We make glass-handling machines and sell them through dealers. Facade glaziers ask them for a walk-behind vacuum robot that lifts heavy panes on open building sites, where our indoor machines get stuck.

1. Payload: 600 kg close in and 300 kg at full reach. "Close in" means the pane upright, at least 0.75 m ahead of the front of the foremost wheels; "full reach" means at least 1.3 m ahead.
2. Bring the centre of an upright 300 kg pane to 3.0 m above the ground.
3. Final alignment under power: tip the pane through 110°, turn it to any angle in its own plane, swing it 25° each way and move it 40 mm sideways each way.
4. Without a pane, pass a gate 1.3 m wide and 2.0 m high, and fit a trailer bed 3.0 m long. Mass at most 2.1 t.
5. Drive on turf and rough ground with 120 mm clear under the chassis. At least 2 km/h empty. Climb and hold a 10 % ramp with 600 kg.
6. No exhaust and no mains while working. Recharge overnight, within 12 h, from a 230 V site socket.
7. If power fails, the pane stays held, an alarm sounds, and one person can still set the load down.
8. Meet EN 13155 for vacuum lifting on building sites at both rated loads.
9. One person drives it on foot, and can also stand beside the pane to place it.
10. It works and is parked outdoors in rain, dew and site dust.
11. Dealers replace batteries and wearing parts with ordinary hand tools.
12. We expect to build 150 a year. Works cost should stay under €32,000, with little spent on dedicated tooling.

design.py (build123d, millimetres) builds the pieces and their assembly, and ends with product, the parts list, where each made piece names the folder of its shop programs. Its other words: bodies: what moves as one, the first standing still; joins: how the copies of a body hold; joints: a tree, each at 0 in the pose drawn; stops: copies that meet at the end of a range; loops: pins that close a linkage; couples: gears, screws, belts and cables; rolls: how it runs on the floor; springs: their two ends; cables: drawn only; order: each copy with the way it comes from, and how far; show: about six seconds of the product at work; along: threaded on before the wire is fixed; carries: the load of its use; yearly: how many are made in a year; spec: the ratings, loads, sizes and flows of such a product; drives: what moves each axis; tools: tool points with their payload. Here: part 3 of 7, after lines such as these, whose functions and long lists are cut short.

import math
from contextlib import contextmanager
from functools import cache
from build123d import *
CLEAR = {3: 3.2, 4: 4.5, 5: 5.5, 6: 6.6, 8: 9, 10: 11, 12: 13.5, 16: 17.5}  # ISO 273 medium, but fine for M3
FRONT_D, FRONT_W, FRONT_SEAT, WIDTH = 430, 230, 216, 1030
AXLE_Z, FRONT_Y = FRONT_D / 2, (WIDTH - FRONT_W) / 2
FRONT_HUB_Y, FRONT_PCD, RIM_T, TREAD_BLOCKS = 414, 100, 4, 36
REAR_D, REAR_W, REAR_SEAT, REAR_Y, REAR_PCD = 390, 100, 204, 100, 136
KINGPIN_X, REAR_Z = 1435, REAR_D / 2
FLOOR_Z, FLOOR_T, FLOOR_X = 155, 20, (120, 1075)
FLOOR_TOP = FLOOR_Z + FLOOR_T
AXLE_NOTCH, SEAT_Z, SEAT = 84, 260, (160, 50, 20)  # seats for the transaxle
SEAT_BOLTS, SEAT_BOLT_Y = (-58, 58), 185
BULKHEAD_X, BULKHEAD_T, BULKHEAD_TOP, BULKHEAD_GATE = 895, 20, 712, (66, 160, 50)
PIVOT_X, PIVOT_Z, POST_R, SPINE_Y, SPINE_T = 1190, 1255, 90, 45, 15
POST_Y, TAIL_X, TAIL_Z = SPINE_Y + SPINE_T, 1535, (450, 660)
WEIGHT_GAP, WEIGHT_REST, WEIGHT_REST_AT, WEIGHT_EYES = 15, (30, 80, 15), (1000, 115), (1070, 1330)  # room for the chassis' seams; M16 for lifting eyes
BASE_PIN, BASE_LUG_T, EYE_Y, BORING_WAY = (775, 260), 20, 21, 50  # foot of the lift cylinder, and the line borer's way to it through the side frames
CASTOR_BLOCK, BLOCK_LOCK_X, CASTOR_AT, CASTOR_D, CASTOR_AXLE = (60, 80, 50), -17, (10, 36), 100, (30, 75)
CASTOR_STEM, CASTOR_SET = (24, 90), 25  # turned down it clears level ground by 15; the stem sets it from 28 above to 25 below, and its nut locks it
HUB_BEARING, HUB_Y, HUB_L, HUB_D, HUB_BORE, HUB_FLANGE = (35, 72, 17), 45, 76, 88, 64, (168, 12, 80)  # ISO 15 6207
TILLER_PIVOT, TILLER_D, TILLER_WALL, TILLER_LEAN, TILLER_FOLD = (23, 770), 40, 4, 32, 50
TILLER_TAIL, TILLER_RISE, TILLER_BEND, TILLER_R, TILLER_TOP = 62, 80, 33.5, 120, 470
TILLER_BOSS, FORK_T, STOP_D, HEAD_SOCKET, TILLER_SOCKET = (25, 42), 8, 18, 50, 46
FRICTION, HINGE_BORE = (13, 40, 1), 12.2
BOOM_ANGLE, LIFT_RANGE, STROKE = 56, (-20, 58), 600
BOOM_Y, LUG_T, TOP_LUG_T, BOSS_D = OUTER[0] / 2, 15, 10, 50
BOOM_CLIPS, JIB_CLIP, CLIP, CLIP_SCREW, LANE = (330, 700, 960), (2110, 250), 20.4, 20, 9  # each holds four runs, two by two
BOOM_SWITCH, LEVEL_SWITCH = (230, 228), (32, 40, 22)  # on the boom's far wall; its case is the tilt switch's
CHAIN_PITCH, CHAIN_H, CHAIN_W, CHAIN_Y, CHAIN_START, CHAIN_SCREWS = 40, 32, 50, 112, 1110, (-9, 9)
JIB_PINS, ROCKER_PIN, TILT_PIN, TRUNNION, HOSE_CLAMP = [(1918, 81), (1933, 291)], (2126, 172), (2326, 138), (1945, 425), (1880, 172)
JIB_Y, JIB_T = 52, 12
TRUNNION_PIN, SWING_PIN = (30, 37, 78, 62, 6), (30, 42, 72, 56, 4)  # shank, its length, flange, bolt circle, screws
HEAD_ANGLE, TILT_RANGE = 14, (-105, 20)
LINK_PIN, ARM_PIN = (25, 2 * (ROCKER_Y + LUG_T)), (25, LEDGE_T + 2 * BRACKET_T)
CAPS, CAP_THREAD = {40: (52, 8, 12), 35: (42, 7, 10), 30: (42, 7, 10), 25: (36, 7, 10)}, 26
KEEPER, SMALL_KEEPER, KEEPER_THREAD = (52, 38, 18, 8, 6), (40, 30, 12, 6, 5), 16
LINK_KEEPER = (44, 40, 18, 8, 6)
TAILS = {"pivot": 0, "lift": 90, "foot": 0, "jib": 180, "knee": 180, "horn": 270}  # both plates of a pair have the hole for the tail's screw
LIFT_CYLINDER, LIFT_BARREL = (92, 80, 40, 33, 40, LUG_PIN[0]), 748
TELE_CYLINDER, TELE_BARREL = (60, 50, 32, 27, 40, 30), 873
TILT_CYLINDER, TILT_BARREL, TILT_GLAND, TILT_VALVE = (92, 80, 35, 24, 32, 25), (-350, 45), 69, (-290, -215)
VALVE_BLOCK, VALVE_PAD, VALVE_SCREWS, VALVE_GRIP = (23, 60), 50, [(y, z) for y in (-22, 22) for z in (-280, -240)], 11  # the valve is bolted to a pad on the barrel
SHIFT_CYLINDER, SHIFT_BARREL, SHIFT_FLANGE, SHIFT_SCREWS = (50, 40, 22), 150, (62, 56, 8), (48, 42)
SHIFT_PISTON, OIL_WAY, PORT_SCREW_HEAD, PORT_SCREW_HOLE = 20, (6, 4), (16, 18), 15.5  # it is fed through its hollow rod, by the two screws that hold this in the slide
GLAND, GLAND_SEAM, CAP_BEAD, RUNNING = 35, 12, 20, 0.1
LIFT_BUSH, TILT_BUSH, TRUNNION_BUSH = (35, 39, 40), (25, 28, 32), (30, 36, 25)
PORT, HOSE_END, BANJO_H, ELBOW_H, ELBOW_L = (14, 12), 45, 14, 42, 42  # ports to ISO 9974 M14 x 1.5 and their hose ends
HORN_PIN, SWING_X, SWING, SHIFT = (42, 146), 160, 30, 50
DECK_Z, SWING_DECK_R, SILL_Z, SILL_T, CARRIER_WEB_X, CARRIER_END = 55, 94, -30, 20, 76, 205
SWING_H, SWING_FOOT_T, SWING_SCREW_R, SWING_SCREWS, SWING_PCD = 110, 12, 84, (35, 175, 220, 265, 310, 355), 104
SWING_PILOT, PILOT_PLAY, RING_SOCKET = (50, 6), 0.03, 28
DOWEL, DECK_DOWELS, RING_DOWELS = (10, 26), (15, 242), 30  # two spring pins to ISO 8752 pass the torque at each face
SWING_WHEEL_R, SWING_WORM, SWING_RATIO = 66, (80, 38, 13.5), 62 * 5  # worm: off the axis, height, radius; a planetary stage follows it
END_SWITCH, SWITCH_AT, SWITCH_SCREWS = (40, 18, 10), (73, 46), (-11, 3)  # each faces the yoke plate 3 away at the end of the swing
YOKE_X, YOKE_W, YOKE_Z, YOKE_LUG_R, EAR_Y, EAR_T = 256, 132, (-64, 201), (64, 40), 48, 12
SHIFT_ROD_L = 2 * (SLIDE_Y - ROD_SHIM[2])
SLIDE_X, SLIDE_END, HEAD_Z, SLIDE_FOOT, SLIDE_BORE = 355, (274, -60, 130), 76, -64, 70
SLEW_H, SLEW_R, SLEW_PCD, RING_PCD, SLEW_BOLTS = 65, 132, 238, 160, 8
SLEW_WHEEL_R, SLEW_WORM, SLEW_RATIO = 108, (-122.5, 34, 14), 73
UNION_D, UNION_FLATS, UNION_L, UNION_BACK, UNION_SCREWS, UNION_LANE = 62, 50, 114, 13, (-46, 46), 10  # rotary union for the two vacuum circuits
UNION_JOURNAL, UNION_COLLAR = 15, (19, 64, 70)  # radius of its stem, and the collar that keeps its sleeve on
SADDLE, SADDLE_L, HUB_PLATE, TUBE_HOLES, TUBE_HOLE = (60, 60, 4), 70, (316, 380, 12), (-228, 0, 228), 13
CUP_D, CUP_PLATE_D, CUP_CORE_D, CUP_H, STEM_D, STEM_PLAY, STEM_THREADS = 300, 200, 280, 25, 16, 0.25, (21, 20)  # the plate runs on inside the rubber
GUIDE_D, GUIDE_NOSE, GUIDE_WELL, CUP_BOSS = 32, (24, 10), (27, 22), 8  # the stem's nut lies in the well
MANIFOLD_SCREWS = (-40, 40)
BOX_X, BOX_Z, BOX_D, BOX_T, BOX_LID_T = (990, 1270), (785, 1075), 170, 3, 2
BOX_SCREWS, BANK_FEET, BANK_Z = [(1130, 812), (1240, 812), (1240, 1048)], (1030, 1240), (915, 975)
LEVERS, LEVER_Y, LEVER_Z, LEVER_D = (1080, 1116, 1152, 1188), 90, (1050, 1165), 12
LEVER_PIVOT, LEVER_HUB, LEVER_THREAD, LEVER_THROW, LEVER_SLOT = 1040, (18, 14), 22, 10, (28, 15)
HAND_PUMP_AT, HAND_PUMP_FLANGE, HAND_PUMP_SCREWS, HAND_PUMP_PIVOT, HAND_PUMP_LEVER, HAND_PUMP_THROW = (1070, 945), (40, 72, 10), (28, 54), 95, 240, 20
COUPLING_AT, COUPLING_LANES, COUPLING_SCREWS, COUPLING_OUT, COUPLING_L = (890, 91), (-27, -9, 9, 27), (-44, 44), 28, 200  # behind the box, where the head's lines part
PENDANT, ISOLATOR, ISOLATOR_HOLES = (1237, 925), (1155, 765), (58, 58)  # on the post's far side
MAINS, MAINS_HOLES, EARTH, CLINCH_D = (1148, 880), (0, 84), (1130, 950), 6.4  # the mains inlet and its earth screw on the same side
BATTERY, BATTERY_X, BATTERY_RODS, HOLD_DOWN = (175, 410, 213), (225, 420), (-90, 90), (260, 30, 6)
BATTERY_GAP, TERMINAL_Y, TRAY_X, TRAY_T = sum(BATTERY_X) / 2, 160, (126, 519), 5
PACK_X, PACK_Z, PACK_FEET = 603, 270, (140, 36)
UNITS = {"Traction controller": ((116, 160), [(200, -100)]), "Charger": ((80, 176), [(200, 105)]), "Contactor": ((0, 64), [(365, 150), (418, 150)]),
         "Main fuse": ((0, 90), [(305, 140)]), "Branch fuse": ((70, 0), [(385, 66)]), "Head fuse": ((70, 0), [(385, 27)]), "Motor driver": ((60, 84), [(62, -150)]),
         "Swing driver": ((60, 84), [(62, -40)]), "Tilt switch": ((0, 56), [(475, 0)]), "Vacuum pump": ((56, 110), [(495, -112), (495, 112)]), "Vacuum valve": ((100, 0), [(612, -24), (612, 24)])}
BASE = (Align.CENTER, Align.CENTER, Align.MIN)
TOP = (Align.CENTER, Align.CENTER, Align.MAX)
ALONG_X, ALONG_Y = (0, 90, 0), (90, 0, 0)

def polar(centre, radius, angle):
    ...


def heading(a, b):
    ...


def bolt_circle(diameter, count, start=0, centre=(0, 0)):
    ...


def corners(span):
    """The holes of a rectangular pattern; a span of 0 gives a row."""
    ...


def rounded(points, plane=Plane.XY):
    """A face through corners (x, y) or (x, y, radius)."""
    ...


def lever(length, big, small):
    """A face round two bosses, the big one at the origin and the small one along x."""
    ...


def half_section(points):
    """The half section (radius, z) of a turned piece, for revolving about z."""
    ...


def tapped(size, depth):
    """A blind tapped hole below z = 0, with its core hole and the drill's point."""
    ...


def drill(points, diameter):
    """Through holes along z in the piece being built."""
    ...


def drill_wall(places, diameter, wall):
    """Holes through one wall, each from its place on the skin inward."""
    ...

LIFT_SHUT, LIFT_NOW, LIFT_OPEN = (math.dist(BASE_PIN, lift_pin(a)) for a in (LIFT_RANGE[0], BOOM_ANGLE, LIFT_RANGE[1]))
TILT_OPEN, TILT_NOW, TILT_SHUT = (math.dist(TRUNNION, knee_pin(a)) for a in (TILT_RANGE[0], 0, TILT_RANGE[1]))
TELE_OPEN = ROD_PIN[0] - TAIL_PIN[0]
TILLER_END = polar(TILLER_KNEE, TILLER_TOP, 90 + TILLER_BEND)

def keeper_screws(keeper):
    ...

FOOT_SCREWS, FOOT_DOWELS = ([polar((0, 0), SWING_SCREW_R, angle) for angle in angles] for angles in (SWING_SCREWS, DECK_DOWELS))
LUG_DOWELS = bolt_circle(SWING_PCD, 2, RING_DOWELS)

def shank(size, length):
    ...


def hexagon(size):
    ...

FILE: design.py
@cache
def make_coupling_block():
    with BuildPart() as block:
        Box(2 * COUPLING_SCREWS[1] + 14, 40, 6, align=BASE)
        Box(2 * COUPLING_LANES[-1] + 20, 40, COUPLING_OUT + 14, align=BASE)
        drill([(x, 0) for x in COUPLING_SCREWS], CLEAR[5])
        with Locations(*[(x, 0, COUPLING_OUT) for x in COUPLING_LANES]):
            Cylinder(6, 40, rotation=ALONG_Y, mode=Mode.SUBTRACT)
    return block.part


@cache
def make_line_coupling():
    half = [(6, 20), (8, 20), (8, 26), (5, 26), (5, 45), (8, 48), (8, 85), (6, 88), (6, COUPLING_L / 2), (0, COUPLING_L / 2)]
    with BuildPart() as coupling:
        revolve(half_section(half + [(r, -z) for r, z in half[::-1]]), Axis.Z)
    return coupling.part


# ---------------------------------------------------------------- wheels and axle
def rim(seat, width, disc, bore, holes):
    """A pressed steel wheel about z, its disc's inner face at z = disc."""
    r, h, t = seat / 2, width / 2, RIM_T
    with BuildPart() as wheel:
        revolve(half_section([(r, -h), (r + 14, -h), (r + 14, -h - t), (r - t, -h - t, 6), (r - t, -h + 18), (r - 12, -h + 26), (r - 12, disc), (bore / 2, disc), (bore / 2, disc + t), (r - 12, disc + t),
                              (r - 12, h - 26), (r - t, h - 18), (r - t, h + t, 6), (r + 14, h + t), (r + 14, h), (r, h), (r, h - 20), (r - 8, h - 28), (r - 8, 28 - h), (r, 20 - h)]), Axis.Z)
        drill(holes, CLEAR[12])
    return wheel.part


def carcass(diameter, width, seat, bead, shoulder):
    r, h, s = diameter / 2, width / 2, seat / 2
    half = [(s, bead), (s + 15, bead), (s + 15, bead + 4), (s + 42, h, 40), (r, h, shoulder)]
    return half_section(half + [(p[0], -p[1], *p[2:]) for p in half[::-1]])


@cache
def make_front_rim():
    return rim(FRONT_SEAT, FRONT_W - 46, FRONT_HUB_Y - FRONT_Y, 60.2, bolt_circle(FRONT_PCD, 4, 10))


@cache
def make_front_tyre():
    r, rib = FRONT_D / 2, 30
    with BuildPart() as tyre:
        revolve(carcass(FRONT_D, FRONT_W, FRONT_SEAT, FRONT_W / 2 - 23, 45), Axis.Z)
        for z in (-1.5 * rib, -0.5 * rib, 0.5 * rib, 1.5 * rib):
            revolve(half_section([(r - 7, z - 3), (r + 1, z - 3), (r + 1, z + 3), (r - 7, z + 3)]), Axis.Z, mode=Mode.SUBTRACT)
        with Locations(*[Rot(0, 0, (k + row % 2 / 2) * 360 / TREAD_BLOCKS) * Pos(r, 0, row * rib) * Rot(18 * (-1) ** row, 0, 0) for row in (-1, 0, 1) for k in range(TREAD_BLOCKS)]):
            Box(12, 7, rib, mode=Mode.SUBTRACT)
        with Locations(*[Rot(0, 0, k * 360 / TREAD_BLOCKS) * Pos(r - 3, 0, side * 76) * Rot(0, -side * 9, 0) for side in (-1, 1) for k in range(TREAD_BLOCKS)]):
            Box(16, 9, 62, mode=Mode.SUBTRACT)
    return tyre.part


@cache
def make_rear_rim():
    return rim(REAR_SEAT, REAR_W - 24, sum(HUB_FLANGE[1:]) - REAR_Y, HUB_D + 12, bolt_circle(REAR_PCD, 5, 10))


@cache
def make_rear_tyre():
    r = REAR_D / 2
    with BuildPart() as tyre:
        revolve(carcass(REAR_D, REAR_W, REAR_SEAT, REAR_W / 2 - 12, 30), Axis.Z)
        for z in (-12, 12):
            revolve(half_section([(r - 6, z - 2.5), (r + 1, z - 2.5), (r + 1, z + 2.5), (r - 6, z + 2.5)]), Axis.Z, mode=Mode.SUBTRACT)
    return tyre.part


MOTOR_AT, AXLE_END = (12, 160), FRONT_HUB_Y - 14  # the drive motor's axis above the axle


@cache
def make_transaxle():
    with BuildPart() as case:
        Cylinder(35, 2 * AXLE_END, rotation=ALONG_Y)
        extrude(Plane.XZ.offset(150) * Rot(0, 0, heading((0, 0), MOTOR_AT)) * lever(math.hypot(*MOTOR_AT), 82, 72), -80)
        with Locations(Location((0, -70, 0), (-90, 0, 0))):
            Cone(76, 40, 110, align=BASE)
        with Locations(*[(0, side * SEAT_BOLT_Y, SEAT_Z - AXLE_Z) for side in (-1, 1)]):
            Box(150, 46, 15, align=TOP)
            Box(70, 46, SEAT_Z - AXLE_Z, align=TOP)
        drill([(x, side * SEAT_BOLT_Y) for x in SEAT_BOLTS for side in (-1, 1)], CLEAR[12])
        Cylinder(15 + RUNNING / 2, 2 * AXLE_END, rotation=ALONG_Y, mode=Mode.SUBTRACT)
    return case.part


@cache
def make_drive_motor():
    with BuildPart() as motor:
        revolve(half_section([(0, 0), (70, 0), (70, 14), (66, 14), (66, 165), (70, 165), (70, 185, 6), (50, 185), (50, 222, 5), (0, 222)]), Axis.Z)  # with its brake at the tail
        with Locations((66, 0, 150)):
            Box(26, 56, 40)
    return motor.part


@cache
def make_half_shaft():
    with BuildPart() as shaft:
        revolve(half_section([(0, 1), (15, 1), (15, AXLE_END + 0.2), (68, AXLE_END + 0.2), (68, FRONT_HUB_Y), (30, FRONT_HUB_Y), (30, FRONT_HUB_Y + 22, 8), (0, FRONT_HUB_Y + 22)]), Axis.Z)
        with Locations(*[(x, y, FRONT_HUB_Y) for x, y in bolt_circle(FRONT_PCD, 4, 10)]):
            Cylinder(6, 22, align=BASE)
    return shaft.part


@cache
def make_castor_stem():
    with BuildPart() as stem:
        revolve(half_section([*shank(*CASTOR_STEM), (12, 7), (34, 7), (34, 11), (8, 11), (8, 22), (12, 22), (12, 25), (0, 25)]), Axis.Z)
        extrude(hexagon(CASTOR_STEM[0]), 7)
    return stem.part


@cache
def make_castor_fork():
    x, z = CASTOR_AXLE
    low, high = 11 + RUNNING / 2, 22 - RUNNING / 2
    with BuildPart() as fork:
        with Locations((0, 0, low)):
            Cylinder(34, high - low, align=BASE)
        extrude(rounded([(-20, low + 1), (20, low + 1), (x + 18, z + 14, 10), (x - 14, z + 14, 10), (x - 34, 45, 20)], Plane.XZ), 27, both=True)
        with Locations((0, 0, high)):
            Box(200, 43, 200, align=BASE, mode=Mode.SUBTRACT)
        drill([(0, 0)], 16 + RUNNING)
        with Locations((x, 0, z)):
            Cylinder(6, 62, rotation=ALONG_Y)
    return fork.part


@cache
def make_castor_wheel():
    r = CASTOR_D / 2
    half = [(6.05, 21), (16, 21), (18, 14), (r - 16, 14), (r - 13, 20), (r, 20, 8)]
    with BuildPart() as wheel:
        revolve(half_section(half + [(p[0], -p[1], *p[2:]) for p in half[::-1]]), Axis.Z)
    return wheel.part


# ---------------------------------------------------------------- hydraulics; each cylinder runs along z from its fixed pin
def eye(cylinder, bush=None):
    """An eye at the origin of the cylinder part being built."""
    radius, width, pin_d = cylinder[3:]
    Cylinder(radius, width, rotation=ALONG_Y)
    Cylinder((bush[1] if bush else pin_d) / 2, 200, rotation=ALONG_Y, mode=Mode.SUBTRACT)


def ports(places):
    """Tapped ports in the unit being built, z outward."""
    with Locations(*places):
        Cylinder(PORT[0] / 2, PORT[1], align=TOP, mode=Mode.SUBTRACT)


def barrel_section(cylinder, start, end, gland=GLAND):
    """With the weld bead of its cap and the seam of its gland."""
    outside, bore, rod = (d / 2 for d in cylinder[:3])
    bead, seam = start + CAP_BEAD, end - GLAND_SEAM
    skin = [(outside, bead - 4), (outside + 1.5, bead - 1.5), (outside + 1.5, bead + 1.5), (outside, bead + 4), (outside, seam - 1), (outside - 1, seam), (outside, seam + 1)]
    return half_section([(0, start), (outside - 4, start), (outside, start + 4), *skin, (outside, end - 3), (outside - 3, end), (rod + RUNNING / 2, end), (rod + RUNNING / 2, end - gland),
                         (bore, end - gland), (bore, start + 12), (0, start + 12)])


def piston_rod(cylinder, start, end, shut, opened, bush=None, gland=GLAND):
    """Rod, piston and stop tube, hanging from the rod's eye; the piston meets the barrel's ends at the two lengths."""
    bore, rod = (cylinder[1] - RUNNING) / 2, cylinder[2] / 2
    tail, stop = start + 12 - shut, end - gland - opened
    crown = min(tail + 35, stop - 2)
    with BuildPart() as part:
        revolve(half_section([(0, tail), (bore, tail), (bore, crown), (rod + 6, crown), (rod + 6, stop), (rod, stop), (rod, -cylinder[3] - 6), (rod - 4, 8 - cylinder[3]), (0, 8 - cylinder[3])]), Axis.Z)
        eye(cylinder, bush)
    return part.part


# Ports lie 28 or more apart; a banjo's or an elbow's hose leaves along its x.
LIFT_PORTS = [Location(Plane((-LIFT_CYLINDER[0] / 2 - 33, y, 340), (0, 0, 1), (-1, 0, 0))) for y in (-14, 14)]
TELE_PORTS = [Location((TELE_CYLINDER[0] / 2 + 9, 20, z), (-90, 0, 0)) for z in (95, 125)]
TELE_BANJO = Location(Plane((0, TELE_CYLINDER[0] / 2 + 3, TELE_BARREL - 27), (0, 0, -1), (0, 1, 0)))
TILT_PORTS = [Pos(-TILT_CYLINDER[0] / 2 - 15, y, TILT_VALVE[1]) for y in (18, -18)]
VALVE_SEATS = [Location((-VALVE_PAD, y, z), (0, -90, 0)) for y, z in VALVE_SCREWS]
TILT_BANJO = Location(Plane((-TILT_CYLINDER[0] / 2 - 5, 0, -15), (0, 0, -1), (-1, 0, 0)))
SHIFT_PORTS, PORT_SCREW_PORT = [Rot(turn, 0, 0) * Pos(0, 0, SHIFT_ROD_L / 2) for turn in (0, 180)], Pos(0, 0, PORT_SCREW_HEAD[1])
PACK_PORTS = [Pos(-36, y, PACK_Z - FLOOR_TOP + 62) for y in (-15, 15)]
BANK_FOOT, BANK_TOP = BANK_Z[0] - 15, BANK_Z[1] + 15
HAND_PUMP_SEAT = Location((*HAND_PUMP_AT, BOX_T), (180, 0, 0))
HAND_PUMP_THREADS = [HAND_PUMP_SEAT * Pos(x, y, 0) for x, y in corners(HAND_PUMP_SCREWS)]
BANK_FOOT_PORTS = [Location((1088 + 28 * k, BANK_FOOT, 36), ALONG_Y) for k in range(4)]  # two to the lift cylinder, two to the power pack
BANK_TOP_PORTS = [Location((1085 + 22 * k, BANK_TOP, 18 + 21 * (k % 3)), (-90, 0, 0)) for k in range(6)]  # three elbows reach over three banjos


def port_stud(top):
    """The threaded foot of the hose end being built, and its outline (radius, z) above the port."""
    revolve(half_section([*shank(PORT[0], PORT[1] - 2), (PORT[0] / 2, 0), *top, (0, top[-1][1])]), Axis.Z)


def side_ferrule(height):
    with Locations(Location((ELBOW_L, 0, height), ALONG_X)):
        Cylinder(7, 24, align=TOP)


@cache
def make_hose_end():
    with BuildPart() as end:
        port_stud([(PORT[0] / 2, 22), (8.5, 22), (8.5, HOSE_END)])
        for z in (0, 11):
            extrude(Pos(0, 0, z) * hexagon(PORT[0]), 8)
    return end.part


@cache
def make_hose_elbow():
    with BuildPart() as elbow:
        port_stud([(PORT[0] / 2, 22)])
        for z in (0, 11):
            extrude(Pos(0, 0, z) * hexagon(PORT[0]), 8)
        with BuildLine(Plane.XZ):
            FilletPolyline((0, 20), (0, ELBOW_H), (20, ELBOW_H), radius=14)
        with BuildSketch(Plane.XY.offset(20)):
            Circle(4.5)
        sweep()
        side_ferrule(ELBOW_H)
    return elbow.part


@cache
def make_banjo_end():
    with BuildPart() as banjo:
        port_stud([(11, 0), (11, 24)])
        extrude(Pos(0, 0, 24) * hexagon(PORT[0]), 6)
        with Locations(Location((0, 0, BANJO_H), ALONG_X)):
            Cylinder(4.5, 20, align=BASE)
        side_ferrule(BANJO_H)
    return banjo.part


@cache
def make_lift_barrel():
    r = LIFT_CYLINDER[0] / 2
    with BuildPart() as barrel:
        revolve(barrel_section(LIFT_CYLINDER, 110, LIFT_BARREL), Axis.Z)
        Box(60, LIFT_CYLINDER[4], 112, align=BASE)
        eye(LIFT_CYLINDER, LIFT_BUSH)
        with Locations((-r - 14, 0, 340)):  # counterbalance valve
            Box(38, 56, 70)
        with Locations((-r - 20, 0, 370)):  # pipe to the rod end
            Cylinder(5, LIFT_BARREL - 420, align=BASE)
        with Locations((-r - 12, 0, LIFT_BARREL - 55)):
            Cylinder(9, 32, rotation=ALONG_X)
        ports(LIFT_PORTS)
    return barrel.part


@cache
def make_lift_rod():
    return piston_rod(LIFT_CYLINDER, 110, LIFT_BARREL, LIFT_SHUT, LIFT_OPEN, LIFT_BUSH)

@cache
def make_telescope_barrel():
    with BuildPart() as barrel:
        revolve(barrel_section(TELE_CYLINDER, 36, TELE_BARREL), Axis.Z)
        Box(40, TELE_CYLINDER[4], 38, align=BASE)
        eye(TELE_CYLINDER)
        with Locations((TELE_CYLINDER[0] / 2 + 9, 0, 110)):  # holding valve, and the relief that spares the rod
            Box(26, 40, 90)
        with Locations(TELE_BANJO):  # pipe to the rod end
            Cylinder(12, 8, align=TOP)
            with Locations(Location((ELBOW_L, 0, BANJO_H), ALONG_X)):
                Cylinder(4, 650, align=BASE)
            with Locations((ELBOW_L + 650, 0, -6)):
                Cylinder(8, BANJO_H + 14, align=BASE)
        ports([*TELE_PORTS, TELE_BANJO])
    return barrel.part


@cache
def make_telescope_rod():
    return piston_rod(TELE_CYLINDER, 36, TELE_BARREL, TELE_OPEN - STROKE, TELE_OPEN)


@cache
def make_tilt_barrel():
    outside, pipe = TILT_CYLINDER[0], TILT_BANJO * Location((ELBOW_L, 0, BANJO_H), ALONG_X)
    with BuildPart() as barrel:
        with BuildSketch(Plane.XY.offset(TILT_VALVE[0])):  # the valve's pad
            Rectangle(VALVE_PAD, VALVE_BLOCK[1], align=(Align.MAX, Align.CENTER))
            Circle(outside / 2 - 1, mode=Mode.SUBTRACT)
        extrude(amount=TILT_VALVE[1] - TILT_VALVE[0])
        with BuildSketch(Plane.XY.offset(-30)):  # trunnion block; its sockets lie ahead of the bore
            RectangleRounded(outside + 10, 2 * JIB_Y - 1, 14)
            Circle(outside / 2 - 1, mode=Mode.SUBTRACT)
        extrude(amount=60)
        revolve(barrel_section(TILT_CYLINDER, *TILT_BARREL, TILT_GLAND), Axis.Z)
        with Locations((0, JIB_Y, 0), (0, -JIB_Y, 0)):
            Cylinder(TRUNNION_BUSH[1] / 2, 2 * (TRUNNION_BUSH[2] + 1), rotation=ALONG_Y, mode=Mode.SUBTRACT)
        with Locations(pipe):  # pipe to the rod end, and its stay
            Cylinder(4, pipe.position.Z - TILT_VALVE[1], align=BASE)
            with Locations((10, 0, 140)):
                Box(22, 5, 10)
        ports([TILT_BANJO])
        with Locations(*VALVE_SEATS):
            Cylinder(3, VALVE_GRIP, align=TOP, mode=Mode.SUBTRACT)
    return barrel.part


@cache
def make_tilt_valve():
    with BuildPart() as valve:
        with BuildSketch(Plane.XY.offset(TILT_VALVE[0])):
            with Locations((-VALVE_PAD - VALVE_BLOCK[0] / 2, 0)):
                RectangleRounded(*VALVE_BLOCK, 2)
        extrude(amount=TILT_VALVE[1] - TILT_VALVE[0])
        ports(TILT_PORTS)
        with Locations(*[at * Pos(0, 0, VALVE_BLOCK[0]) for at in VALVE_SEATS]):
            CounterBoreHole(CLEAR[6] / 2, 5.5, VALVE_BLOCK[0] - VALVE_GRIP, VALVE_BLOCK[0])
    return valve.part


@cache
def make_tilt_rod():
    return piston_rod(TILT_CYLINDER, *TILT_BARREL, TILT_SHUT, TILT_OPEN, TILT_BUSH, TILT_GLAND)


@cache
def make_shift_barrel():
    outside, bore, rod = SHIFT_CYLINDER
    with BuildPart() as barrel:
        Cylinder(outside / 2, SHIFT_BARREL)
        with Locations((0, 0, EAR_Y + EAR_T)):
            Box(*SHIFT_FLANGE, align=BASE)
        Cylinder(bore / 2, 2 * SHIFT + SHIFT_PISTON, mode=Mode.SUBTRACT)
        Cylinder(rod / 2 + 2, 2 * (SHIFT + OIL_WAY[1]) + SHIFT_PISTON, mode=Mode.SUBTRACT)  # keeps the rod's cross holes open at the stroke's ends
        drill([(0, 0)], rod + RUNNING)
        drill(corners(SHIFT_SCREWS), CLEAR[6])
    return barrel.part


@cache
def make_shift_rod():
    (_, bore, rod), (along, cross) = SHIFT_CYLINDER, OIL_WAY
    with BuildPart() as part:
        Cylinder(rod / 2, SHIFT_ROD_L)
        Cylinder((bore - RUNNING) / 2, SHIFT_PISTON)
        with Locations(*SHIFT_PORTS):
            Cylinder(PORT[0] / 2, PORT[1] + 2, align=TOP, mode=Mode.SUBTRACT)
            Cylinder(along / 2, (SHIFT_ROD_L - SHIFT_PISTON) / 2 + 1, align=TOP, mode=Mode.SUBTRACT)
        with Locations(*[(0, 0, side * (SHIFT_PISTON + cross + 1) / 2) for side in (-1, 1)]):
            Cylinder(cross / 2, rod + 2, rotation=ALONG_X, mode=Mode.SUBTRACT)
    return part.part


@cache
def make_port_screw():
    """An O-ring at its nose seals it in the rod, and its head is the port."""
    size, high = PORT_SCREW_HEAD
    with BuildPart() as screw:
        extrude(hexagon(size), high)
        revolve(half_section([*shank(PORT[0], LUG_T + PORT[1]), (PORT[0] / 2, 0), (0, 0)]), Axis.Z)
        drill([(0, 0)], OIL_WAY[0])
        ports([PORT_SCREW_PORT])
    return screw.part


@cache
def make_power_pack():
    axis = PACK_Z - FLOOR_TOP
    with BuildPart() as pack:
        Box(PACK_FEET[0] + 22, PACK_FEET[1] + 22, 8, align=BASE)
        Box(108, 58, axis + 62, align=BASE)  # centre block with pump, relief and check valves
        with Locations((0, -114, axis)):  # motor
            Cylinder(62, 172, rotation=ALONG_Y)
        with Locations((0, 116, axis)):  # oil tank
            Cylinder(80, 176, rotation=ALONG_Y)
        with Locations((0, 165, axis + 76)):  # filler and breather
            Cylinder(18, 26, align=BASE)
        with Locations((-20, -170, axis + 52), (20, -170, axis + 52)):
            Cylinder(6, 24, align=BASE)
        drill(corners(PACK_FEET), CLEAR[8])
        ports(PACK_PORTS)
    return pack.part


def lever_seat(plane, throw):
    """The seat of a lever that stands along the plane's y; its flanks end the throw."""
    foot = polar((0, 0), LEVER_HUB[0] / 2, -throw)
    flank = [foot, polar(foot, 30, 90 - throw)]
    with BuildSketch(plane) as seat:
        Circle(11 + RUNNING / 2)
        add(rounded(flank + [(-u, v) for u, v in flank[::-1]]))
    return seat.sketch


@cache
def make_valve_bank():
    middle = sum(BANK_Z) / 2
    with BuildPart() as bank:
        with Locations((sum(BANK_FEET) / 2, middle, BOX_T)):
            Box(BANK_FEET[1] - BANK_FEET[0] + 26, 90, 8, align=BASE)
            Box(BANK_FEET[1] - BANK_FEET[0] - 30, 90, 68, align=BASE)
        with Locations(*[(x, middle, LEVER_Y) for x in LEVERS]):
            Box(35, 90, 60)
            Cylinder(16, 2 * (LEVER_Z[0] - middle), rotation=ALONG_Y)  # the two solenoids of each section
        for x in LEVERS:
            extrude(lever_seat(Plane((x, LEVER_PIVOT, LEVER_Y), (0, 0, -1), (1, 0, 0)), LEVER_THROW), LEVER_HUB[0] / 2 + RUNNING, both=True, mode=Mode.SUBTRACT)
        ports(BANK_FOOT_PORTS + BANK_TOP_PORTS)
        with Locations(*HAND_PUMP_THREADS):
            add(tapped(6, 12), mode=Mode.SUBTRACT)
        drill([(x, z) for x in BANK_FEET for z in BANK_Z], CLEAR[8])
    return bank.part


@cache
def make_lever_hub():
    width, height = LEVER_HUB
    with BuildPart() as hub:
        Cylinder(11, width, rotation=ALONG_X)
        Box(width, width, height, align=BASE)
        with Locations((0, 0, height)):
            add(tapped(12, height + 1), mode=Mode.SUBTRACT)
    return hub.part


@cache
def make_hand_pump():
    with BuildPart() as pump:
        with BuildSketch():
            RectangleRounded(*HAND_PUMP_FLANGE[:2], 4)
        extrude(amount=HAND_PUMP_FLANGE[2])
        Cylinder(17, HAND_PUMP_PIVOT - 20, align=BASE)
        with Locations((0, 0, HAND_PUMP_PIVOT - 3)):
            Box(34, 40, 44)
        extrude(lever_seat(Plane((0, 0, HAND_PUMP_PIVOT), (0, 1, 0), (1, 0, 0)), HAND_PUMP_THROW), LEVER_HUB[0] / 2 + RUNNING, both=True, mode=Mode.SUBTRACT)
        drill_wall([Location((0, 0, HAND_PUMP_PIVOT), ALONG_X)], 8 + RUNNING, 17)
        drill(corners(HAND_PUMP_SCREWS), CLEAR[6])
    return pump.part


@cache
def make_pump_lever():
    width, reach = LEVER_HUB[0], HAND_PUMP_LEVER
    with BuildPart() as handle:
        Cylinder(11, width, rotation=ALONG_X)
        Cylinder(4, 34, rotation=ALONG_X)
        Box(width, width, 30, align=BASE)
        revolve(half_section([(0, 30), (7, 30), (7, reach - 100), (11, reach - 96), (11, reach, 6), (0, reach)]), Axis.Z)
    return handle.part


# ---------------------------------------------------------------- slewing drives, about z from their foot
def worm_barrel(worm, length, radius):
    """The worm's barrel, along x, on the housing being built."""
    with Locations((0, *worm[:2])):
        Cylinder(radius, length, rotation=ALONG_X)


def worm_bore(worm, length):
    with Locations((-3, *worm[:2])):
        Cylinder(worm[2] + RUNNING / 2, length - 6, rotation=ALONG_X, mode=Mode.SUBTRACT)


def worm_shaft(worm, length):
    """The worm about its own axis, with the stub that the gearmotor turns."""
    with BuildPart() as shaft:
        revolve(half_section([(0, -length / 2 - 30), (7, -length / 2 - 30), (7, 0.1 - length / 2), (worm[2], 0.1 - length / 2), (worm[2], length / 2 - 6.1), (0, length / 2 - 6.1)]), Axis.Z)
    return shaft.part


SWING_BARREL, SLEW_BARREL = 88, 216


@cache
def make_swing_housing():
    pilot, depth = (SWING_PILOT[0] - PILOT_PLAY) / 2, SWING_PILOT[1]
    with BuildPart() as housing:
        Cylinder(SWING_DECK_R - 1, SWING_FOOT_T, align=BASE)
        Cylinder(SWING_WHEEL_R + 9, SWING_H - 6, align=BASE)
        revolve(half_section([(0, -depth), (pilot - 1, -depth), (pilot, 1 - depth), (pilot, 0), (0, 0)]), Axis.Z)
        worm_barrel(SWING_WORM, SWING_BARREL, 25)
        revolve(half_section([(0, 22), (SWING_WHEEL_R + 2, 22), (SWING_WHEEL_R + 2, 52), (SWING_WHEEL_R - 3, 52), (SWING_WHEEL_R - 3, SWING_H), (0, SWING_H)]), Axis.Z, mode=Mode.SUBTRACT)
        worm_bore(SWING_WORM, SWING_BARREL)
        drill(FOOT_SCREWS, CLEAR[10])
        drill(FOOT_DOWELS, DOWEL[0])
    return housing.part


@cache
def make_swing_ring():
    """Worm wheel, planets and output are drawn as one"""
    neck = SWING_WHEEL_R - 3 - RUNNING / 2
    with BuildPart() as ring:
        revolve(half_section([(0, 22.05), (SWING_WHEEL_R, 22.05), (SWING_WHEEL_R, 51.95), (neck, 51.95), (neck, SWING_H), (0, SWING_H)]), Axis.Z)
        with Locations(*[(x, y, SWING_H) for x, y in bolt_circle(SWING_PCD, 6)]):
            add(tapped(10, 18), mode=Mode.SUBTRACT)
        with Locations((0, 0, SWING_H)):
            Hole(SWING_PIN[0] / 2, RING_SOCKET)
            with Locations(*LUG_DOWELS):
                Hole(DOWEL[0] / 2, RING_SOCKET)
    return ring.part


@cache
def make_swing_worm():
    return worm_shaft(SWING_WORM, SWING_BARREL)


def gearmotor(box, box_at, motor_at, motor_d, motor_l):
    """A right-angle gearmotor: its face on x = 0, its output along x, its motor along z."""
    with BuildPart() as unit:
        with BuildSketch(Plane.YZ), Locations(box_at):
            RectangleRounded(*box[1:], 10)
        extrude(amount=-box[0])
        top, r = box_at[1] + box[2] / 2 - 1, motor_d / 2
        with Locations(motor_at):
            add(revolve(half_section([(0, top), (r - 12, top), (r - 12, top + 10), (r, top + 14), (r, top + motor_l - 22), (r - 2, top + motor_l - 22), (r - 2, top + motor_l, 8), (0, top + motor_l)]),
                        Axis.Z, mode=Mode.PRIVATE))
        Cylinder(7 + RUNNING / 2, 62, rotation=ALONG_X, mode=Mode.SUBTRACT)
    return unit.part


@cache
def make_swing_gearmotor():
    return gearmotor((42, 76, 66), (22, 10), (-21, 34), 74, 150)


@cache
def make_slew_housing():
    with BuildPart() as housing:
        revolve(half_section([(SLIDE_BORE / 2, 0), (SLEW_R + 10, 0), (SLEW_R + 10, 12), (SLEW_R, 14), (SLEW_R, SLEW_H - 7, 5), (SLIDE_BORE / 2, SLEW_H - 7)]), Axis.Z)
        worm_barrel(SLEW_WORM, SLEW_BARREL, 28)
        revolve(half_section([(0, 19), (SLEW_WHEEL_R + 2, 19), (SLEW_WHEEL_R + 2, 50), (SLEW_WHEEL_R - 8, 50), (SLEW_WHEEL_R - 8, SLEW_H), (0, SLEW_H)]), Axis.Z, mode=Mode.SUBTRACT)
        worm_bore(SLEW_WORM, SLEW_BARREL)
        with Locations(*bolt_circle(SLEW_PCD, SLEW_BOLTS, 22.5)):
            Cylinder(5, 17, align=BASE, mode=Mode.SUBTRACT)
    return housing.part


@cache
def make_slew_ring():
    neck = SLEW_WHEEL_R - 8 - RUNNING / 2
    with BuildPart() as ring:
        revolve(half_section([(55, 19.05), (SLEW_WHEEL_R, 19.05), (SLEW_WHEEL_R, 49.95), (neck, 49.95), (neck, SLEW_H), (55, SLEW_H)]), Axis.Z)
        with Locations(*[(x, y, SLEW_H) for x, y in bolt_circle(RING_PCD, SLEW_BOLTS, 22.5)]):
            add(tapped(12, 22), mode=Mode.SUBTRACT)
    return ring.part


@cache
def make_slew_worm():
    return worm_shaft(SLEW_WORM, SLEW_BARREL)


@cache
def make_slew_gearmotor():
    return gearmotor((80, 58, 76), (0, 10), (-42, -12), 74, 130)


UNION_INLETS = [Location((-SLIDE_BORE / 2 - 4, side * UNION_LANE, -LUG_T - UNION_BACK / 2), (0, -90, 0)) for side in (-1, 1)]
UNION_OUTLETS = [Rot(0, 0, a) * Location((0, UNION_D / 2, UNION_L - 12), (-90, 0, 0)) for a in (0, 180)]


def push_in(places):
    """Sunk push-in ports for 8 mm tube in the unit being built, z outward."""
    with Locations(*places):
        Cylinder(4, 20, mode=Mode.SUBTRACT)


@cache
def make_union_stem():
    """Flanged to the back of the slide plate, whose front is z = 0."""
    with BuildPart() as stem:
        back, pilot = -LUG_T - UNION_BACK, SLIDE_BORE / 2 - 0.3
        revolve(half_section([(0, back), (SLIDE_BORE / 2 + 5, back), (SLIDE_BORE / 2 + 5, -LUG_T), (pilot, -LUG_T), (pilot, -3), (UNION_JOURNAL, -3), (UNION_JOURNAL, UNION_COLLAR[1]),
                              (UNION_COLLAR[0], UNION_COLLAR[1]), (UNION_COLLAR[0], UNION_COLLAR[2]), (0, UNION_COLLAR[2])]), Axis.Z)
        with BuildSketch(Plane.XY.offset(-LUG_T)):
            SlotCenterToCenter(2 * UNION_SCREWS[1], 14, rotation=90)
        extrude(amount=-4)
        drill([(0, y) for y in UNION_SCREWS], CLEAR[5])
        push_in(UNION_INLETS)
    return stem.part


@cache
def make_union_sleeve():
    r, play = UNION_D / 2, RUNNING / 2
    bore, groove, floor, roof = UNION_JOURNAL + play, UNION_COLLAR[0] + play, UNION_COLLAR[1] - play, UNION_COLLAR[2] + play
    with BuildPart() as sleeve:
        revolve(half_section([(bore, play - 3), (r, play - 3), (r, UNION_L - 1), (r - 1, UNION_L), (0, UNION_L), (0, roof), (groove, roof), (groove, floor), (bore, floor)]), Axis.Z)
        with Locations(*[(side * (UNION_FLATS + r) / 2, 0, SLEW_H - 3) for side in (-1, 1)]):
            Box(r, UNION_D, UNION_L, align=BASE, mode=Mode.SUBTRACT)
        push_in(UNION_OUTLETS)
    return sleeve.part


@cache
def make_end_switch():
    with BuildPart() as switch:
        Box(*END_SWITCH, align=TOP)
        drill([(x, 0) for x in SWITCH_SCREWS], CLEAR[5])
    return switch.part


# ---------------------------------------------------------------- cups and cable chain
CUP_PORT, MANIFOLD_PORTS = (44, 44, -11), (-24, -8, 8, 24)


@cache
def make_cup_plate():
    r, core = CUP_PLATE_D / 2, CUP_CORE_D / 2
    with BuildPart() as plate:
        revolve(half_section([(0, -CUP_BOSS), (12, -CUP_BOSS), (12, 0), (17, 0), (17, -13), (24, -13), (28, 6), (r - 22, 6), (r - 20, -2), (r - 14, -2), (r - 12, 6), (r, 8), (core, 15), (core, 19), (r, 16), (0, 16)]), Axis.Z)
        for k in range(8):  # ribs
            extrude(Rot(0, 0, 22.5 + 45 * k) * rounded([(22, 7), (22, -13), (45, -12), (r - 18, -1), (r - 18, 7)], Plane.XZ), 3, both=True)
        with Locations((*CUP_PORT[:2], 7)):  # push-in elbow
            Cylinder(8, 26, align=TOP)
        with Locations(Location(CUP_PORT, ALONG_X)):
            Cylinder(7, 18, align=BASE)
            Cylinder(3, 18, align=BASE, mode=Mode.SUBTRACT)
        with Locations(CUP_PORT):
            Cylinder(3, 40, align=BASE, mode=Mode.SUBTRACT)
        with Locations((0, 0, -CUP_BOSS)):
            Cylinder(STEM_D / 2, STEM_THREADS[0], align=BASE, mode=Mode.SUBTRACT)
    return plate.part


@cache
def make_cup_seal():
    r, plate, core = CUP_D / 2, CUP_PLATE_D / 2, CUP_CORE_D / 2
    with BuildPart() as seal:
        revolve(half_section([(plate, 8), (plate - 8, 8 - 4 / 3), (plate - 8, 3), (plate + 6, 4, 6), (core + 3, 13, 6), (r, CUP_H - 3), (r, CUP_H), (r - 6, CUP_H), (core, 21), (plate, 19),
                              (plate - 12, 19), (plate - 12, 16), (plate, 16), (core, 19), (core, 15)]), Axis.Z)
    return seal.part


def chain_link(end):
    """Side plates, forked at the first pin, with a bar outside and, unless it is an end link, one inside (+z)."""
    p, h, w = CHAIN_PITCH, CHAIN_H, CHAIN_W
    with BuildPart() as link:
        with BuildSketch(Plane.XZ), Locations((p / 2, 0)):
            SlotCenterToCenter(p, h)
        extrude(amount=w / 2, both=True)
        Box(4 * p, w - 12, 2 * h, mode=Mode.SUBTRACT)
        with Locations(*[(p / 2, 0, side * (h - 3) / 2) for side in ((-1,) if end else (-1, 1))]):
            Box(20, w - 12, 3)
        with Locations((0, w / 2 - 4.65, 0), (0, 4.65 - w / 2, 0)):
            Cylinder(h / 2 + 1.5, 3.3, rotation=ALONG_Y, mode=Mode.SUBTRACT)
        with Locations((p, w / 2 - 1, 0), (p, 1 - w / 2, 0)):
            Cylinder(h / 2 + 1.5, 4.4, rotation=ALONG_Y, mode=Mode.SUBTRACT)
        with Locations((p, w / 2 - 1.75, 0), (p, 1.75 - w / 2, 0)):
            Cylinder(7, 3.5, rotation=ALONG_Y)
        Cylinder(7.1, 2 * w, rotation=ALONG_Y, mode=Mode.SUBTRACT)
        with Locations((p, 0, 0)):
            Cylinder(5, 2 * w, rotation=ALONG_Y, mode=Mode.SUBTRACT)
        if end:
            with BuildSketch(), Locations(*[(p / 2, y) for y in CHAIN_SCREWS]):
                SlotCenterToCenter(2, CLEAR[5], rotation=90)
            extrude(amount=-h, mode=Mode.SUBTRACT)
    return link.part


@cache
def make_chain_link():
    return chain_link(False)


@cache
def make_chain_end():
    return chain_link(True)


@cache
def make_vacuum_manifold():
    with BuildPart() as block:
        Box(100, 26, 20, align=BASE)
        with Locations(*[(x, 0, 20) for x in MANIFOLD_PORTS]):
            Cylinder(7, 12, align=BASE)
        drill([(x, 0) for x in MANIFOLD_SCREWS], CLEAR[4])
    return block.part


@cache
def make_water_trap():
    with BuildPart() as trap:
        Box(100, 26, 20, align=BASE)
        revolve(half_section([(0, 20), (12, 20), (12, 58, 8), (0, 58)]), Axis.Z)  # bowl
        with Locations((MANIFOLD_PORTS[0], 0, 20), Location((MANIFOLD_PORTS[-1], 7, 10), (-90, 0, 0))):
            Cylinder(7, 12, align=BASE)
        drill([(x, 0) for x in MANIFOLD_SCREWS], CLEAR[4])
    return trap.part


# ---------------------------------------------------------------- electrics and vacuum units
def feet(name, margin=8):
    """The foot plate, 6 thick, of the unit being built."""
    span = UNITS[name][0]
    Box(max(span[0] + 2 * margin, 36), max(span[1] + 2 * margin, 36), 6, align=BASE)
    drill(corners(span), CLEAR[5])


@cache
def make_battery():
    with BuildPart() as battery:
        Box(*BATTERY, align=BASE)
        fillet(battery.edges().filter_by(Axis.Z), 8)
        with Locations(*[(0, side * TERMINAL_Y, BATTERY[2]) for side in (-1, 1)]):
            Cylinder(10, 12, align=BASE)
        with BuildSketch(Plane.XY.offset(BATTERY[2])), Locations((0, -40), (0, 40)):  # the two handles lie flat in the lid
            RectangleRounded(130, 50, 12)
            Rectangle(130, 14, mode=Mode.SUBTRACT)
        extrude(amount=-12, mode=Mode.SUBTRACT)
    return battery.part


@cache
def make_traction_controller():
    with BuildPart() as unit:
        feet("Traction controller")
        Box(124, 140, 48, align=BASE)
        with Locations(*[(x, 50, 48) for x in (-45, -15, 15, 45)]):  # M1, M2, B-, B+
            Cylinder(7, 12, align=BASE)
        with Locations((0, -45, 48)):  # control plug
            Box(50, 18, 12, align=BASE)
    return unit.part


@cache
def make_charger():
    with BuildPart() as unit:
        feet("Charger")
        Box(104, 156, 66, align=BASE)
        with Locations(*[(x, 0, 66) for x in range(-40, 41, 10)]):
            Box(5, 156, 16, mode=Mode.SUBTRACT)
    return unit.part


@cache
def make_contactor():
    with BuildPart() as unit:
        feet("Contactor")
        Cylinder(21, 46, align=BASE)
        with Locations((0, 0, 46)):
            Box(40, 46, 24, align=BASE)
        with Locations((0, -13, 70), (0, 13, 70)):
            Cylinder(6, 12, align=BASE)
    return unit.part


@cache
def make_main_fuse():
    with BuildPart() as unit:
        feet("Main fuse")
        Box(30, 72, 24, align=BASE)
        with Locations((0, -26, 24), (0, 26, 24)):
            Cylinder(6, 12, align=BASE)
    return unit.part


@cache
def make_branch_fuse():
    with BuildPart() as unit:
        feet("Branch fuse")
        Box(54, 24, 20, align=BASE)
        with Locations((-15, 0, 20), (15, 0, 20)):
            Cylinder(4, 8, align=BASE)
    return unit.part


@cache
def make_head_fuse():
    with BuildPart() as unit:
        feet("Head fuse")
        Box(54, 34, 20, align=BASE)
        with Locations((15, 0, 20), (-15, -9, 20), (-15, 9, 20)):
            Cylinder(4, 8, align=BASE)
    return unit.part


@cache
def make_motor_driver():
    with BuildPart() as unit:
        feet("Motor driver")
        Box(72, 68, 30, align=BASE)
        with Locations((20, 0, 30)):  # plus, minus, control and motor plugs
            Box(18, 64, 10, align=BASE)
    return unit.part


@cache
def make_level_switch():
    with BuildPart() as unit:
        feet("Tilt switch")
        with BuildSketch():
            RectangleRounded(*LEVEL_SWITCH[:2], 4)
        extrude(amount=LEVEL_SWITCH[2])
    return unit.part


@cache
def make_charging_inlet():
    """Its cable leaves by a gland toward -x."""
    with BuildPart() as unit:
        with BuildSketch():
            SlotCenterToCenter(MAINS_HOLES[1], 18, rotation=90)
        extrude(amount=6)
        with BuildSketch():
            RectangleRounded(64, 64, 8)
        extrude(amount=50)
        Cylinder(23, 68, align=BASE)  # screw cap
        with Locations(Location((0, 0, 30), (0, -90, 0))):
            Cylinder(8, 46, align=BASE)
        drill(corners(MAINS_HOLES), CLEAR[5])
    return unit.part


@cache
def make_isolator():
    """Its cables enter from -x."""
    with BuildPart() as unit:
        with BuildSketch():
            RectangleRounded(ISOLATOR_HOLES[0] + 14, ISOLATOR_HOLES[1] + 14, 7)
        extrude(amount=6)
        Cylinder(30, 44, align=BASE)
        Box(36, 44, 36, align=(Align.MAX, Align.CENTER, Align.MIN))
        Box(50, 14, 68, align=BASE)  # handle
        drill(corners(ISOLATOR_HOLES), CLEAR[5])
    return unit.part


@cache
def make_vacuum_pump():
    with BuildPart() as unit:
        feet("Vacuum pump")
        Box(36, 90, 20, align=BASE)
        with Locations((0, 0, 44)):
            Cylinder(28, 96, rotation=ALONG_Y)
        with Locations((0, -22, 50)):  # diaphragm head with its port
            Box(56, 48, 52, align=BASE)
            Cylinder(7, 66, align=BASE)
    return unit.part


@cache
def make_vacuum_valve():
    with BuildPart() as unit:
        feet("Vacuum valve")
        Box(80, 34, 34, align=BASE)
        with Locations((-24, 0, 34)):  # grip and release solenoids
            Box(28, 30, 34, align=BASE)
        with Locations((2, 0, 34), (17, 0, 34), (32, 0, 34)):  # ports for pump, tank and cups
            Cylinder(6.5, 12, align=BASE)
    return unit.part


def panel_device(front):
    """A 22 mm panel device: its threaded neck passes the panel, and front is the outline (radius, z) that shows."""
    with BuildPart() as device:
        revolve(half_section([(0, -40), (10, -40), (10, -16), (11, -16), (11, 0), *front, (0, front[-1][1])]), Axis.Z)
    return device.part


@cache
def make_stop_button():
    return panel_device([(15, 0), (15, 8), (9, 10), (9, 18), (20, 18), (20, 30, 8)])


@cache
def make_vacuum_gauge():
    return panel_device([(25, 0), (25, 18, 2), (22, 18), (22, 16)])


@cache
def make_panel_button():
    return panel_device([(14.5, 0), (14.5, 9, 2), (11, 9), (11, 12, 1)])


@cache
def make_release_button():
    return panel_device([(18, 0), (18, 22), (15, 22), (15, 9), (11, 9), (11, 12, 1)])


MAGNET_T = 6


@cache
def make_pendant():
    with BuildPart() as pendant:
        with BuildSketch():
            RectangleRounded(84, 260, 18)
        extrude(amount=56)
        fillet(pendant.edges().group_by(Axis.Z)[-1], 8)
        with Locations((0, -36, 56)), GridLocations(34, 28, 2, 6):  # two buttons for each axis
            Cylinder(10, 4, align=BASE)
        with Locations((0, 62, 56)):  # grip button
            Cylinder(10, 4, align=BASE)
        with Locations((0, 98, 56)):  # stop button
            Cylinder(17, 16, align=BASE)
    return pendant.part


@cache
def make_magnet():
    with BuildPart() as magnet:
        Cylinder(20, MAGNET_T, align=BASE)
    return magnet.part


TILLER_HEAD = [(0, 0, 52, 56), (45, 2, 62, 80), (120, 12, 100, 124), (190, 18, 122, 140)]  # sections: z, x, length, width


@cache
def make_tiller_head():
    with BuildPart() as head:
        for z, x, length, width in TILLER_HEAD:
            with BuildSketch(Plane.XY.offset(z)), Locations((x, 0)):
                RectangleRounded(length, width, 0.4 * length)
        loft()
        for side in (-1, 1):  # the two grips
            with BuildLine(Plane.YZ.offset(8)) as grip:
                FilletPolyline((side * 24, 70), (side * 175, 110), (side * 175, 172), (side * 40, 172), radius=26)
            with BuildSketch(Plane(grip.line @ 0, z_dir=grip.line % 0)):
                Circle(14)
            sweep()
        with Locations((0, 0, HEAD_SOCKET / 2)):
            Cylinder(11, 76, rotation=ALONG_Y)
            Cylinder(CLEAR[8] / 2, 76, rotation=ALONG_Y, mode=Mode.SUBTRACT)
        Cylinder(TILLER_D / 2 + 0.1, HEAD_SOCKET, align=BASE, mode=Mode.SUBTRACT)
    return head.part


@cache
def make_belly_button():
    with BuildPart() as button:
        extrude(rounded([(-30, 0), (34, 0), (52, 56, 22), (20, 90, 25), (-36, 86, 22)], Plane.XZ), 34, both=True)
    return button.part


@cache
def make_throttle_wing():
    with BuildPart() as wing:
        Cylinder(20, 30, align=BASE)
        with BuildSketch():
            SlotOverall(74, 20)
        extrude(amount=36)
    return wing.part


# ---------------------------------------------------------------- where each copy goes, in the order of assembly
PLACES, BODIES, JOINS, ORDER = {}, {"chassis": []}, [], []
STEPS = [ORDER]
WORLD = Location()
BOOM = Pos(PIVOT_X, 0, PIVOT_Z) * Rot(0, BOOM_ANGLE, 0) * Rot(0, 0, 180)
HEAD = BOOM * Pos(TILT_PIN[0], 0, TILT_PIN[1]) * Rot(0, -HEAD_ANGLE, 0)
SLEW = HEAD * Pos(SLIDE_X + LUG_T, 0, HEAD_Z) * Rot(*ALONG_X)
FRAME = SLEW * Pos(0, 0, SLEW_H + HUB_PLATE[2])
KINGPIN = Pos(KINGPIN_X, 0, 0)
TILLER = KINGPIN * Pos(TILLER_PIVOT[0], 0, TILLER_PIVOT[1]) * Rot(0, TILLER_LEAN, 0)
GRIP = TILLER * Pos(TILLER_END[0], 0, TILLER_END[1]) * Rot(0, -TILLER_BEND, 0) * Pos(0, 0, -HEAD_SOCKET)
BOX = Pos(0, -POST_Y, 0) * Rot(*ALONG_Y)
PANEL = Location(Plane((PIVOT_X + POST_R, 0, 0), (0, 1, 0), (1, 0, 0)))
FLIP = Rot(180, 0, 0)
UP, DOWN, FRONT, REAR, NEAR, FAR = [0, 0, 1], [0, 0, -1], [-1, 0, 0], [1, 0, 0], [0, -1, 0], [0, 1, 0]


def point(frame, x=0, y=0, z=0):
    return [round(v, 4) for v in (frame * Pos(x, y, z)).position]


def way(frame, x=0, y=0, z=1):
    return [round(v, 6) for v in ((frame * Pos(x, y, z)).position - frame.position).normalized()]


def apart(frame):
    return [way(frame, 0, -1, 0), way(frame, 0, 1, 0)]


def plates(frame, inner, thickness):
    """Two plates drawn in side view, so far from the middle."""
    return [frame * Pos(0, y, 0) * Rot(*ALONG_Y) for y in (-inner, inner + thickness)]


def across(frame, at, y=0):
    """On a pin's axis, z pointing to -y."""
    return frame * Pos(at[0], y, at[1]) * Rot(*ALONG_Y)


def ends(place, length):
    """The two ends of something centred at place, z outward."""
    return [place * Pos(0, 0, length / 2), place * FLIP * Pos(0, 0, length / 2)]


def raised(places, z):
    return [at * Pos(0, 0, z) for at in places]


def pattern(place, points, z=0):
    return [place * Pos(x, y, z) for x, y in points]


def aimed(frame, a, b):
    """At pin a, z pointing to pin b."""
    return frame * Pos(a[0], 0, a[1]) * Rot(0, 90 - heading(a, b), 0)


def laid(frame, a, b):
    """At pin a, x pointing to pin b."""
    return frame * Pos(a[0], 0, a[1]) * Rot(0, -heading(a, b), 0)


def own(name, body, places):
    """Copies of a piece at these places; body is one name, or a name for each."""
    places = places if isinstance(places, list) else [places]
    known = PLACES.setdefault(name, [])
    copies = [f"{name}-{len(known) + k + 1}" for k in range(len(places))]
    known += places
    for k, copy in enumerate(copies):
        BODIES.setdefault(body if isinstance(body, str) else body[k * len(body) // len(copies)], []).append(copy)
    return copies


def put(name, body, places, comes=None, travel=60, singly=False):
    """The same, with their steps of assembly; each comes along its own z unless a way, or a way for each, is given."""
    places = places if isinstance(places, list) else [places]
    copies, steps = own(name, body, places), {}
    for k, copy in enumerate(copies):
        direction = way(places[k]) if comes is None else comes[k * len(comes) // len(copies)] if isinstance(comes[0], list) else comes
        steps.setdefault((*direction, k * singly), []).append(copy)
    STEPS[-1] += [{"put": some, "from": list(key[:3]), "travel": travel} for key, some in steps.items()]
    return copies


def moves(path):
    return [[round(v * length, 3) for v in direction] for direction, length in path]


def put_by(name, body, places, paths):
    """Copies that each come by several straight moves (way, length), given from their place outward."""
    copies = own(name, body, places)
    STEPS[-1] += [{"put": [copy], "path": moves(path)} for copy, path in zip(copies, paths)]
    return copies


def put_unit(parts, comes, travel):
    """The parts (name, body, places) of one bought unit, in one step."""
    STEPS[-1].append({"put": [copy for part in parts for copy in own(*part)], "from": comes, "travel": travel})
    return STEPS[-1][-1]["put"]


@contextmanager
def group(name, comes, travel, *onward):
    """What is built aside and then put in as one; further moves (way, length) lead on outward."""
    STEPS.append([])
    yield
    steps = STEPS.pop()
    STEPS[-1] += [{"group": name, "steps": steps}, {"put": ["@" + name], **({"path": moves([(comes, travel), *onward])} if onward else {"from": comes, "travel": travel})}]


def join(kind, some, *others):
    """Each of some to each of the others."""
    JOINS.extend([a, b, kind] for a in some for copies in others for b in copies)


def join_pairs(kind, some, others):
    JOINS.extend([a, others[k * len(others) // len(some)], kind] for k, a in enumerate(some))


def put_pin(name, body, place, size, keeper=None, tail=None):
    """A pin with a cap and a screw at each end, or with a keeper at its top end."""
    cap_name, screw_name = {40: "Pivot cap", 25: "Small cap"}.get(size[0], "Pin cap"), "Pivot screw, thread lock" if size[0] == 40 else "Pin screw, thread lock"
    place = place * Rot(0, 0, TAILS[tail]) if keeper else place
    put(name, body, place, travel=size[1] + 5)
    capped = ends(place, size[1])
    if keeper:
        top, (plate_name, bolt_name) = capped.pop(0), ("Pin keeper", "Keeper screw, thread lock") if keeper == KEEPER else ("Small keeper", "Small keeper screw, thread lock")
        put(plate_name, body, top, travel=10)
        put(bolt_name, body, pattern(top, keeper_screws(keeper), keeper[4]), travel=24)
    put(cap_name, body, capped, travel=10)
    put(screw_name, body, raised(capped, CAPS[size[0]][1]), travel=32)

def put_link_pin(body, place, tail):
    """A link pin, its keeper over the flats at its top end, and a cap and a screw at each end."""
    _, reach, _, _, thickness = LINK_KEEPER
    place, length = place * Rot(0, 0, TAILS[tail]) * Pos(0, 0, thickness / 2), LINK_PIN[1] + thickness
    put("Link pin", body, place, travel=length + 5)
    capped = ends(place, length)
    put("Link keeper", body, capped[0] * Pos(0, 0, -thickness), travel=10)
    put("Keeper screw, thread lock", body, capped[0] * Pos(reach, 0, 0), travel=24)
    put("Small cap", body, capped, travel=10)
    put("Pin screw, thread lock", body, raised(capped, CAPS[LINK_PIN[0]][1]), travel=32)


def put_bushes(name, body, place, length, seat):
    join("press", put(name, body, ends(place, length), travel=45), seat)


def put_ends(name, body, unit, places):
    """Hose ends in the ports of a unit; their places are given back for the hoses."""
    put(name, body, [unit * at for at in places], travel=14)
    return PLACES[name][-len(places):]


def put_nipple(body, place, outside):
    put("Grease nipple", body, place * Rot(*ALONG_X) * Pos(0, 0, outside / 2), travel=12)


def put_clamp(name, body, place, inner):
    """The through bolt of a friction hinge."""
    head, tail = ends(place, inner + 2 * (FRICTION[2] + FORK_T))
    put(name, body, head, travel=85)
    put("Spring washer", body, tail, travel=25)
    put("Hinge nut", body, tail * Pos(0, 0, 3), travel=25)


def put_clips(body, places):
    """Hose clips, each at (x, z, side, half width of the boom there)."""
    clips = [BOOM * Pos(x, side * y, z) * Rot(0, 0, 90 - 90 * side) * Rot(-90, 0, 0) for x, z, side, y in places]
    put("Hose clip", body, clips, travel=10)
    put("Clip screw, thread lock", body, [at * Pos(0, CLIP_SCREW, 1.5) for at in clips], travel=12)


# ---- the chassis: MAG welded, its pivots bored in line, then coated
floor = put("Floor", "chassis", Pos(0, 0, FLOOR_Z))
bulkhead = put("Bulkhead", "chassis", Location(Plane((BULKHEAD_X, 0, 0), (0, 1, 0), (1, 0, 0))), UP)
foot_lugs = put("Foot lug", "chassis", plates(WORLD, EYE_Y, BASE_LUG_T), UP)
join("weld", bulkhead + foot_lugs + put("Battery tray", "chassis", Pos(0, 0, FLOOR_TOP)), floor)  # the tray along its two ends, clear of the batteries
join("weld", foot_lugs, bulkhead)
join("weld", put("Weight rest", "chassis", [Pos(WEIGHT_REST_AT[0], side * WEIGHT_REST_AT[1], FLOOR_TOP) for side in (-1, 1)]), floor)
POST_BOSS_AT = across(WORLD, (PIVOT_X, PIVOT_Z)) * Rot(0, 0, 60)
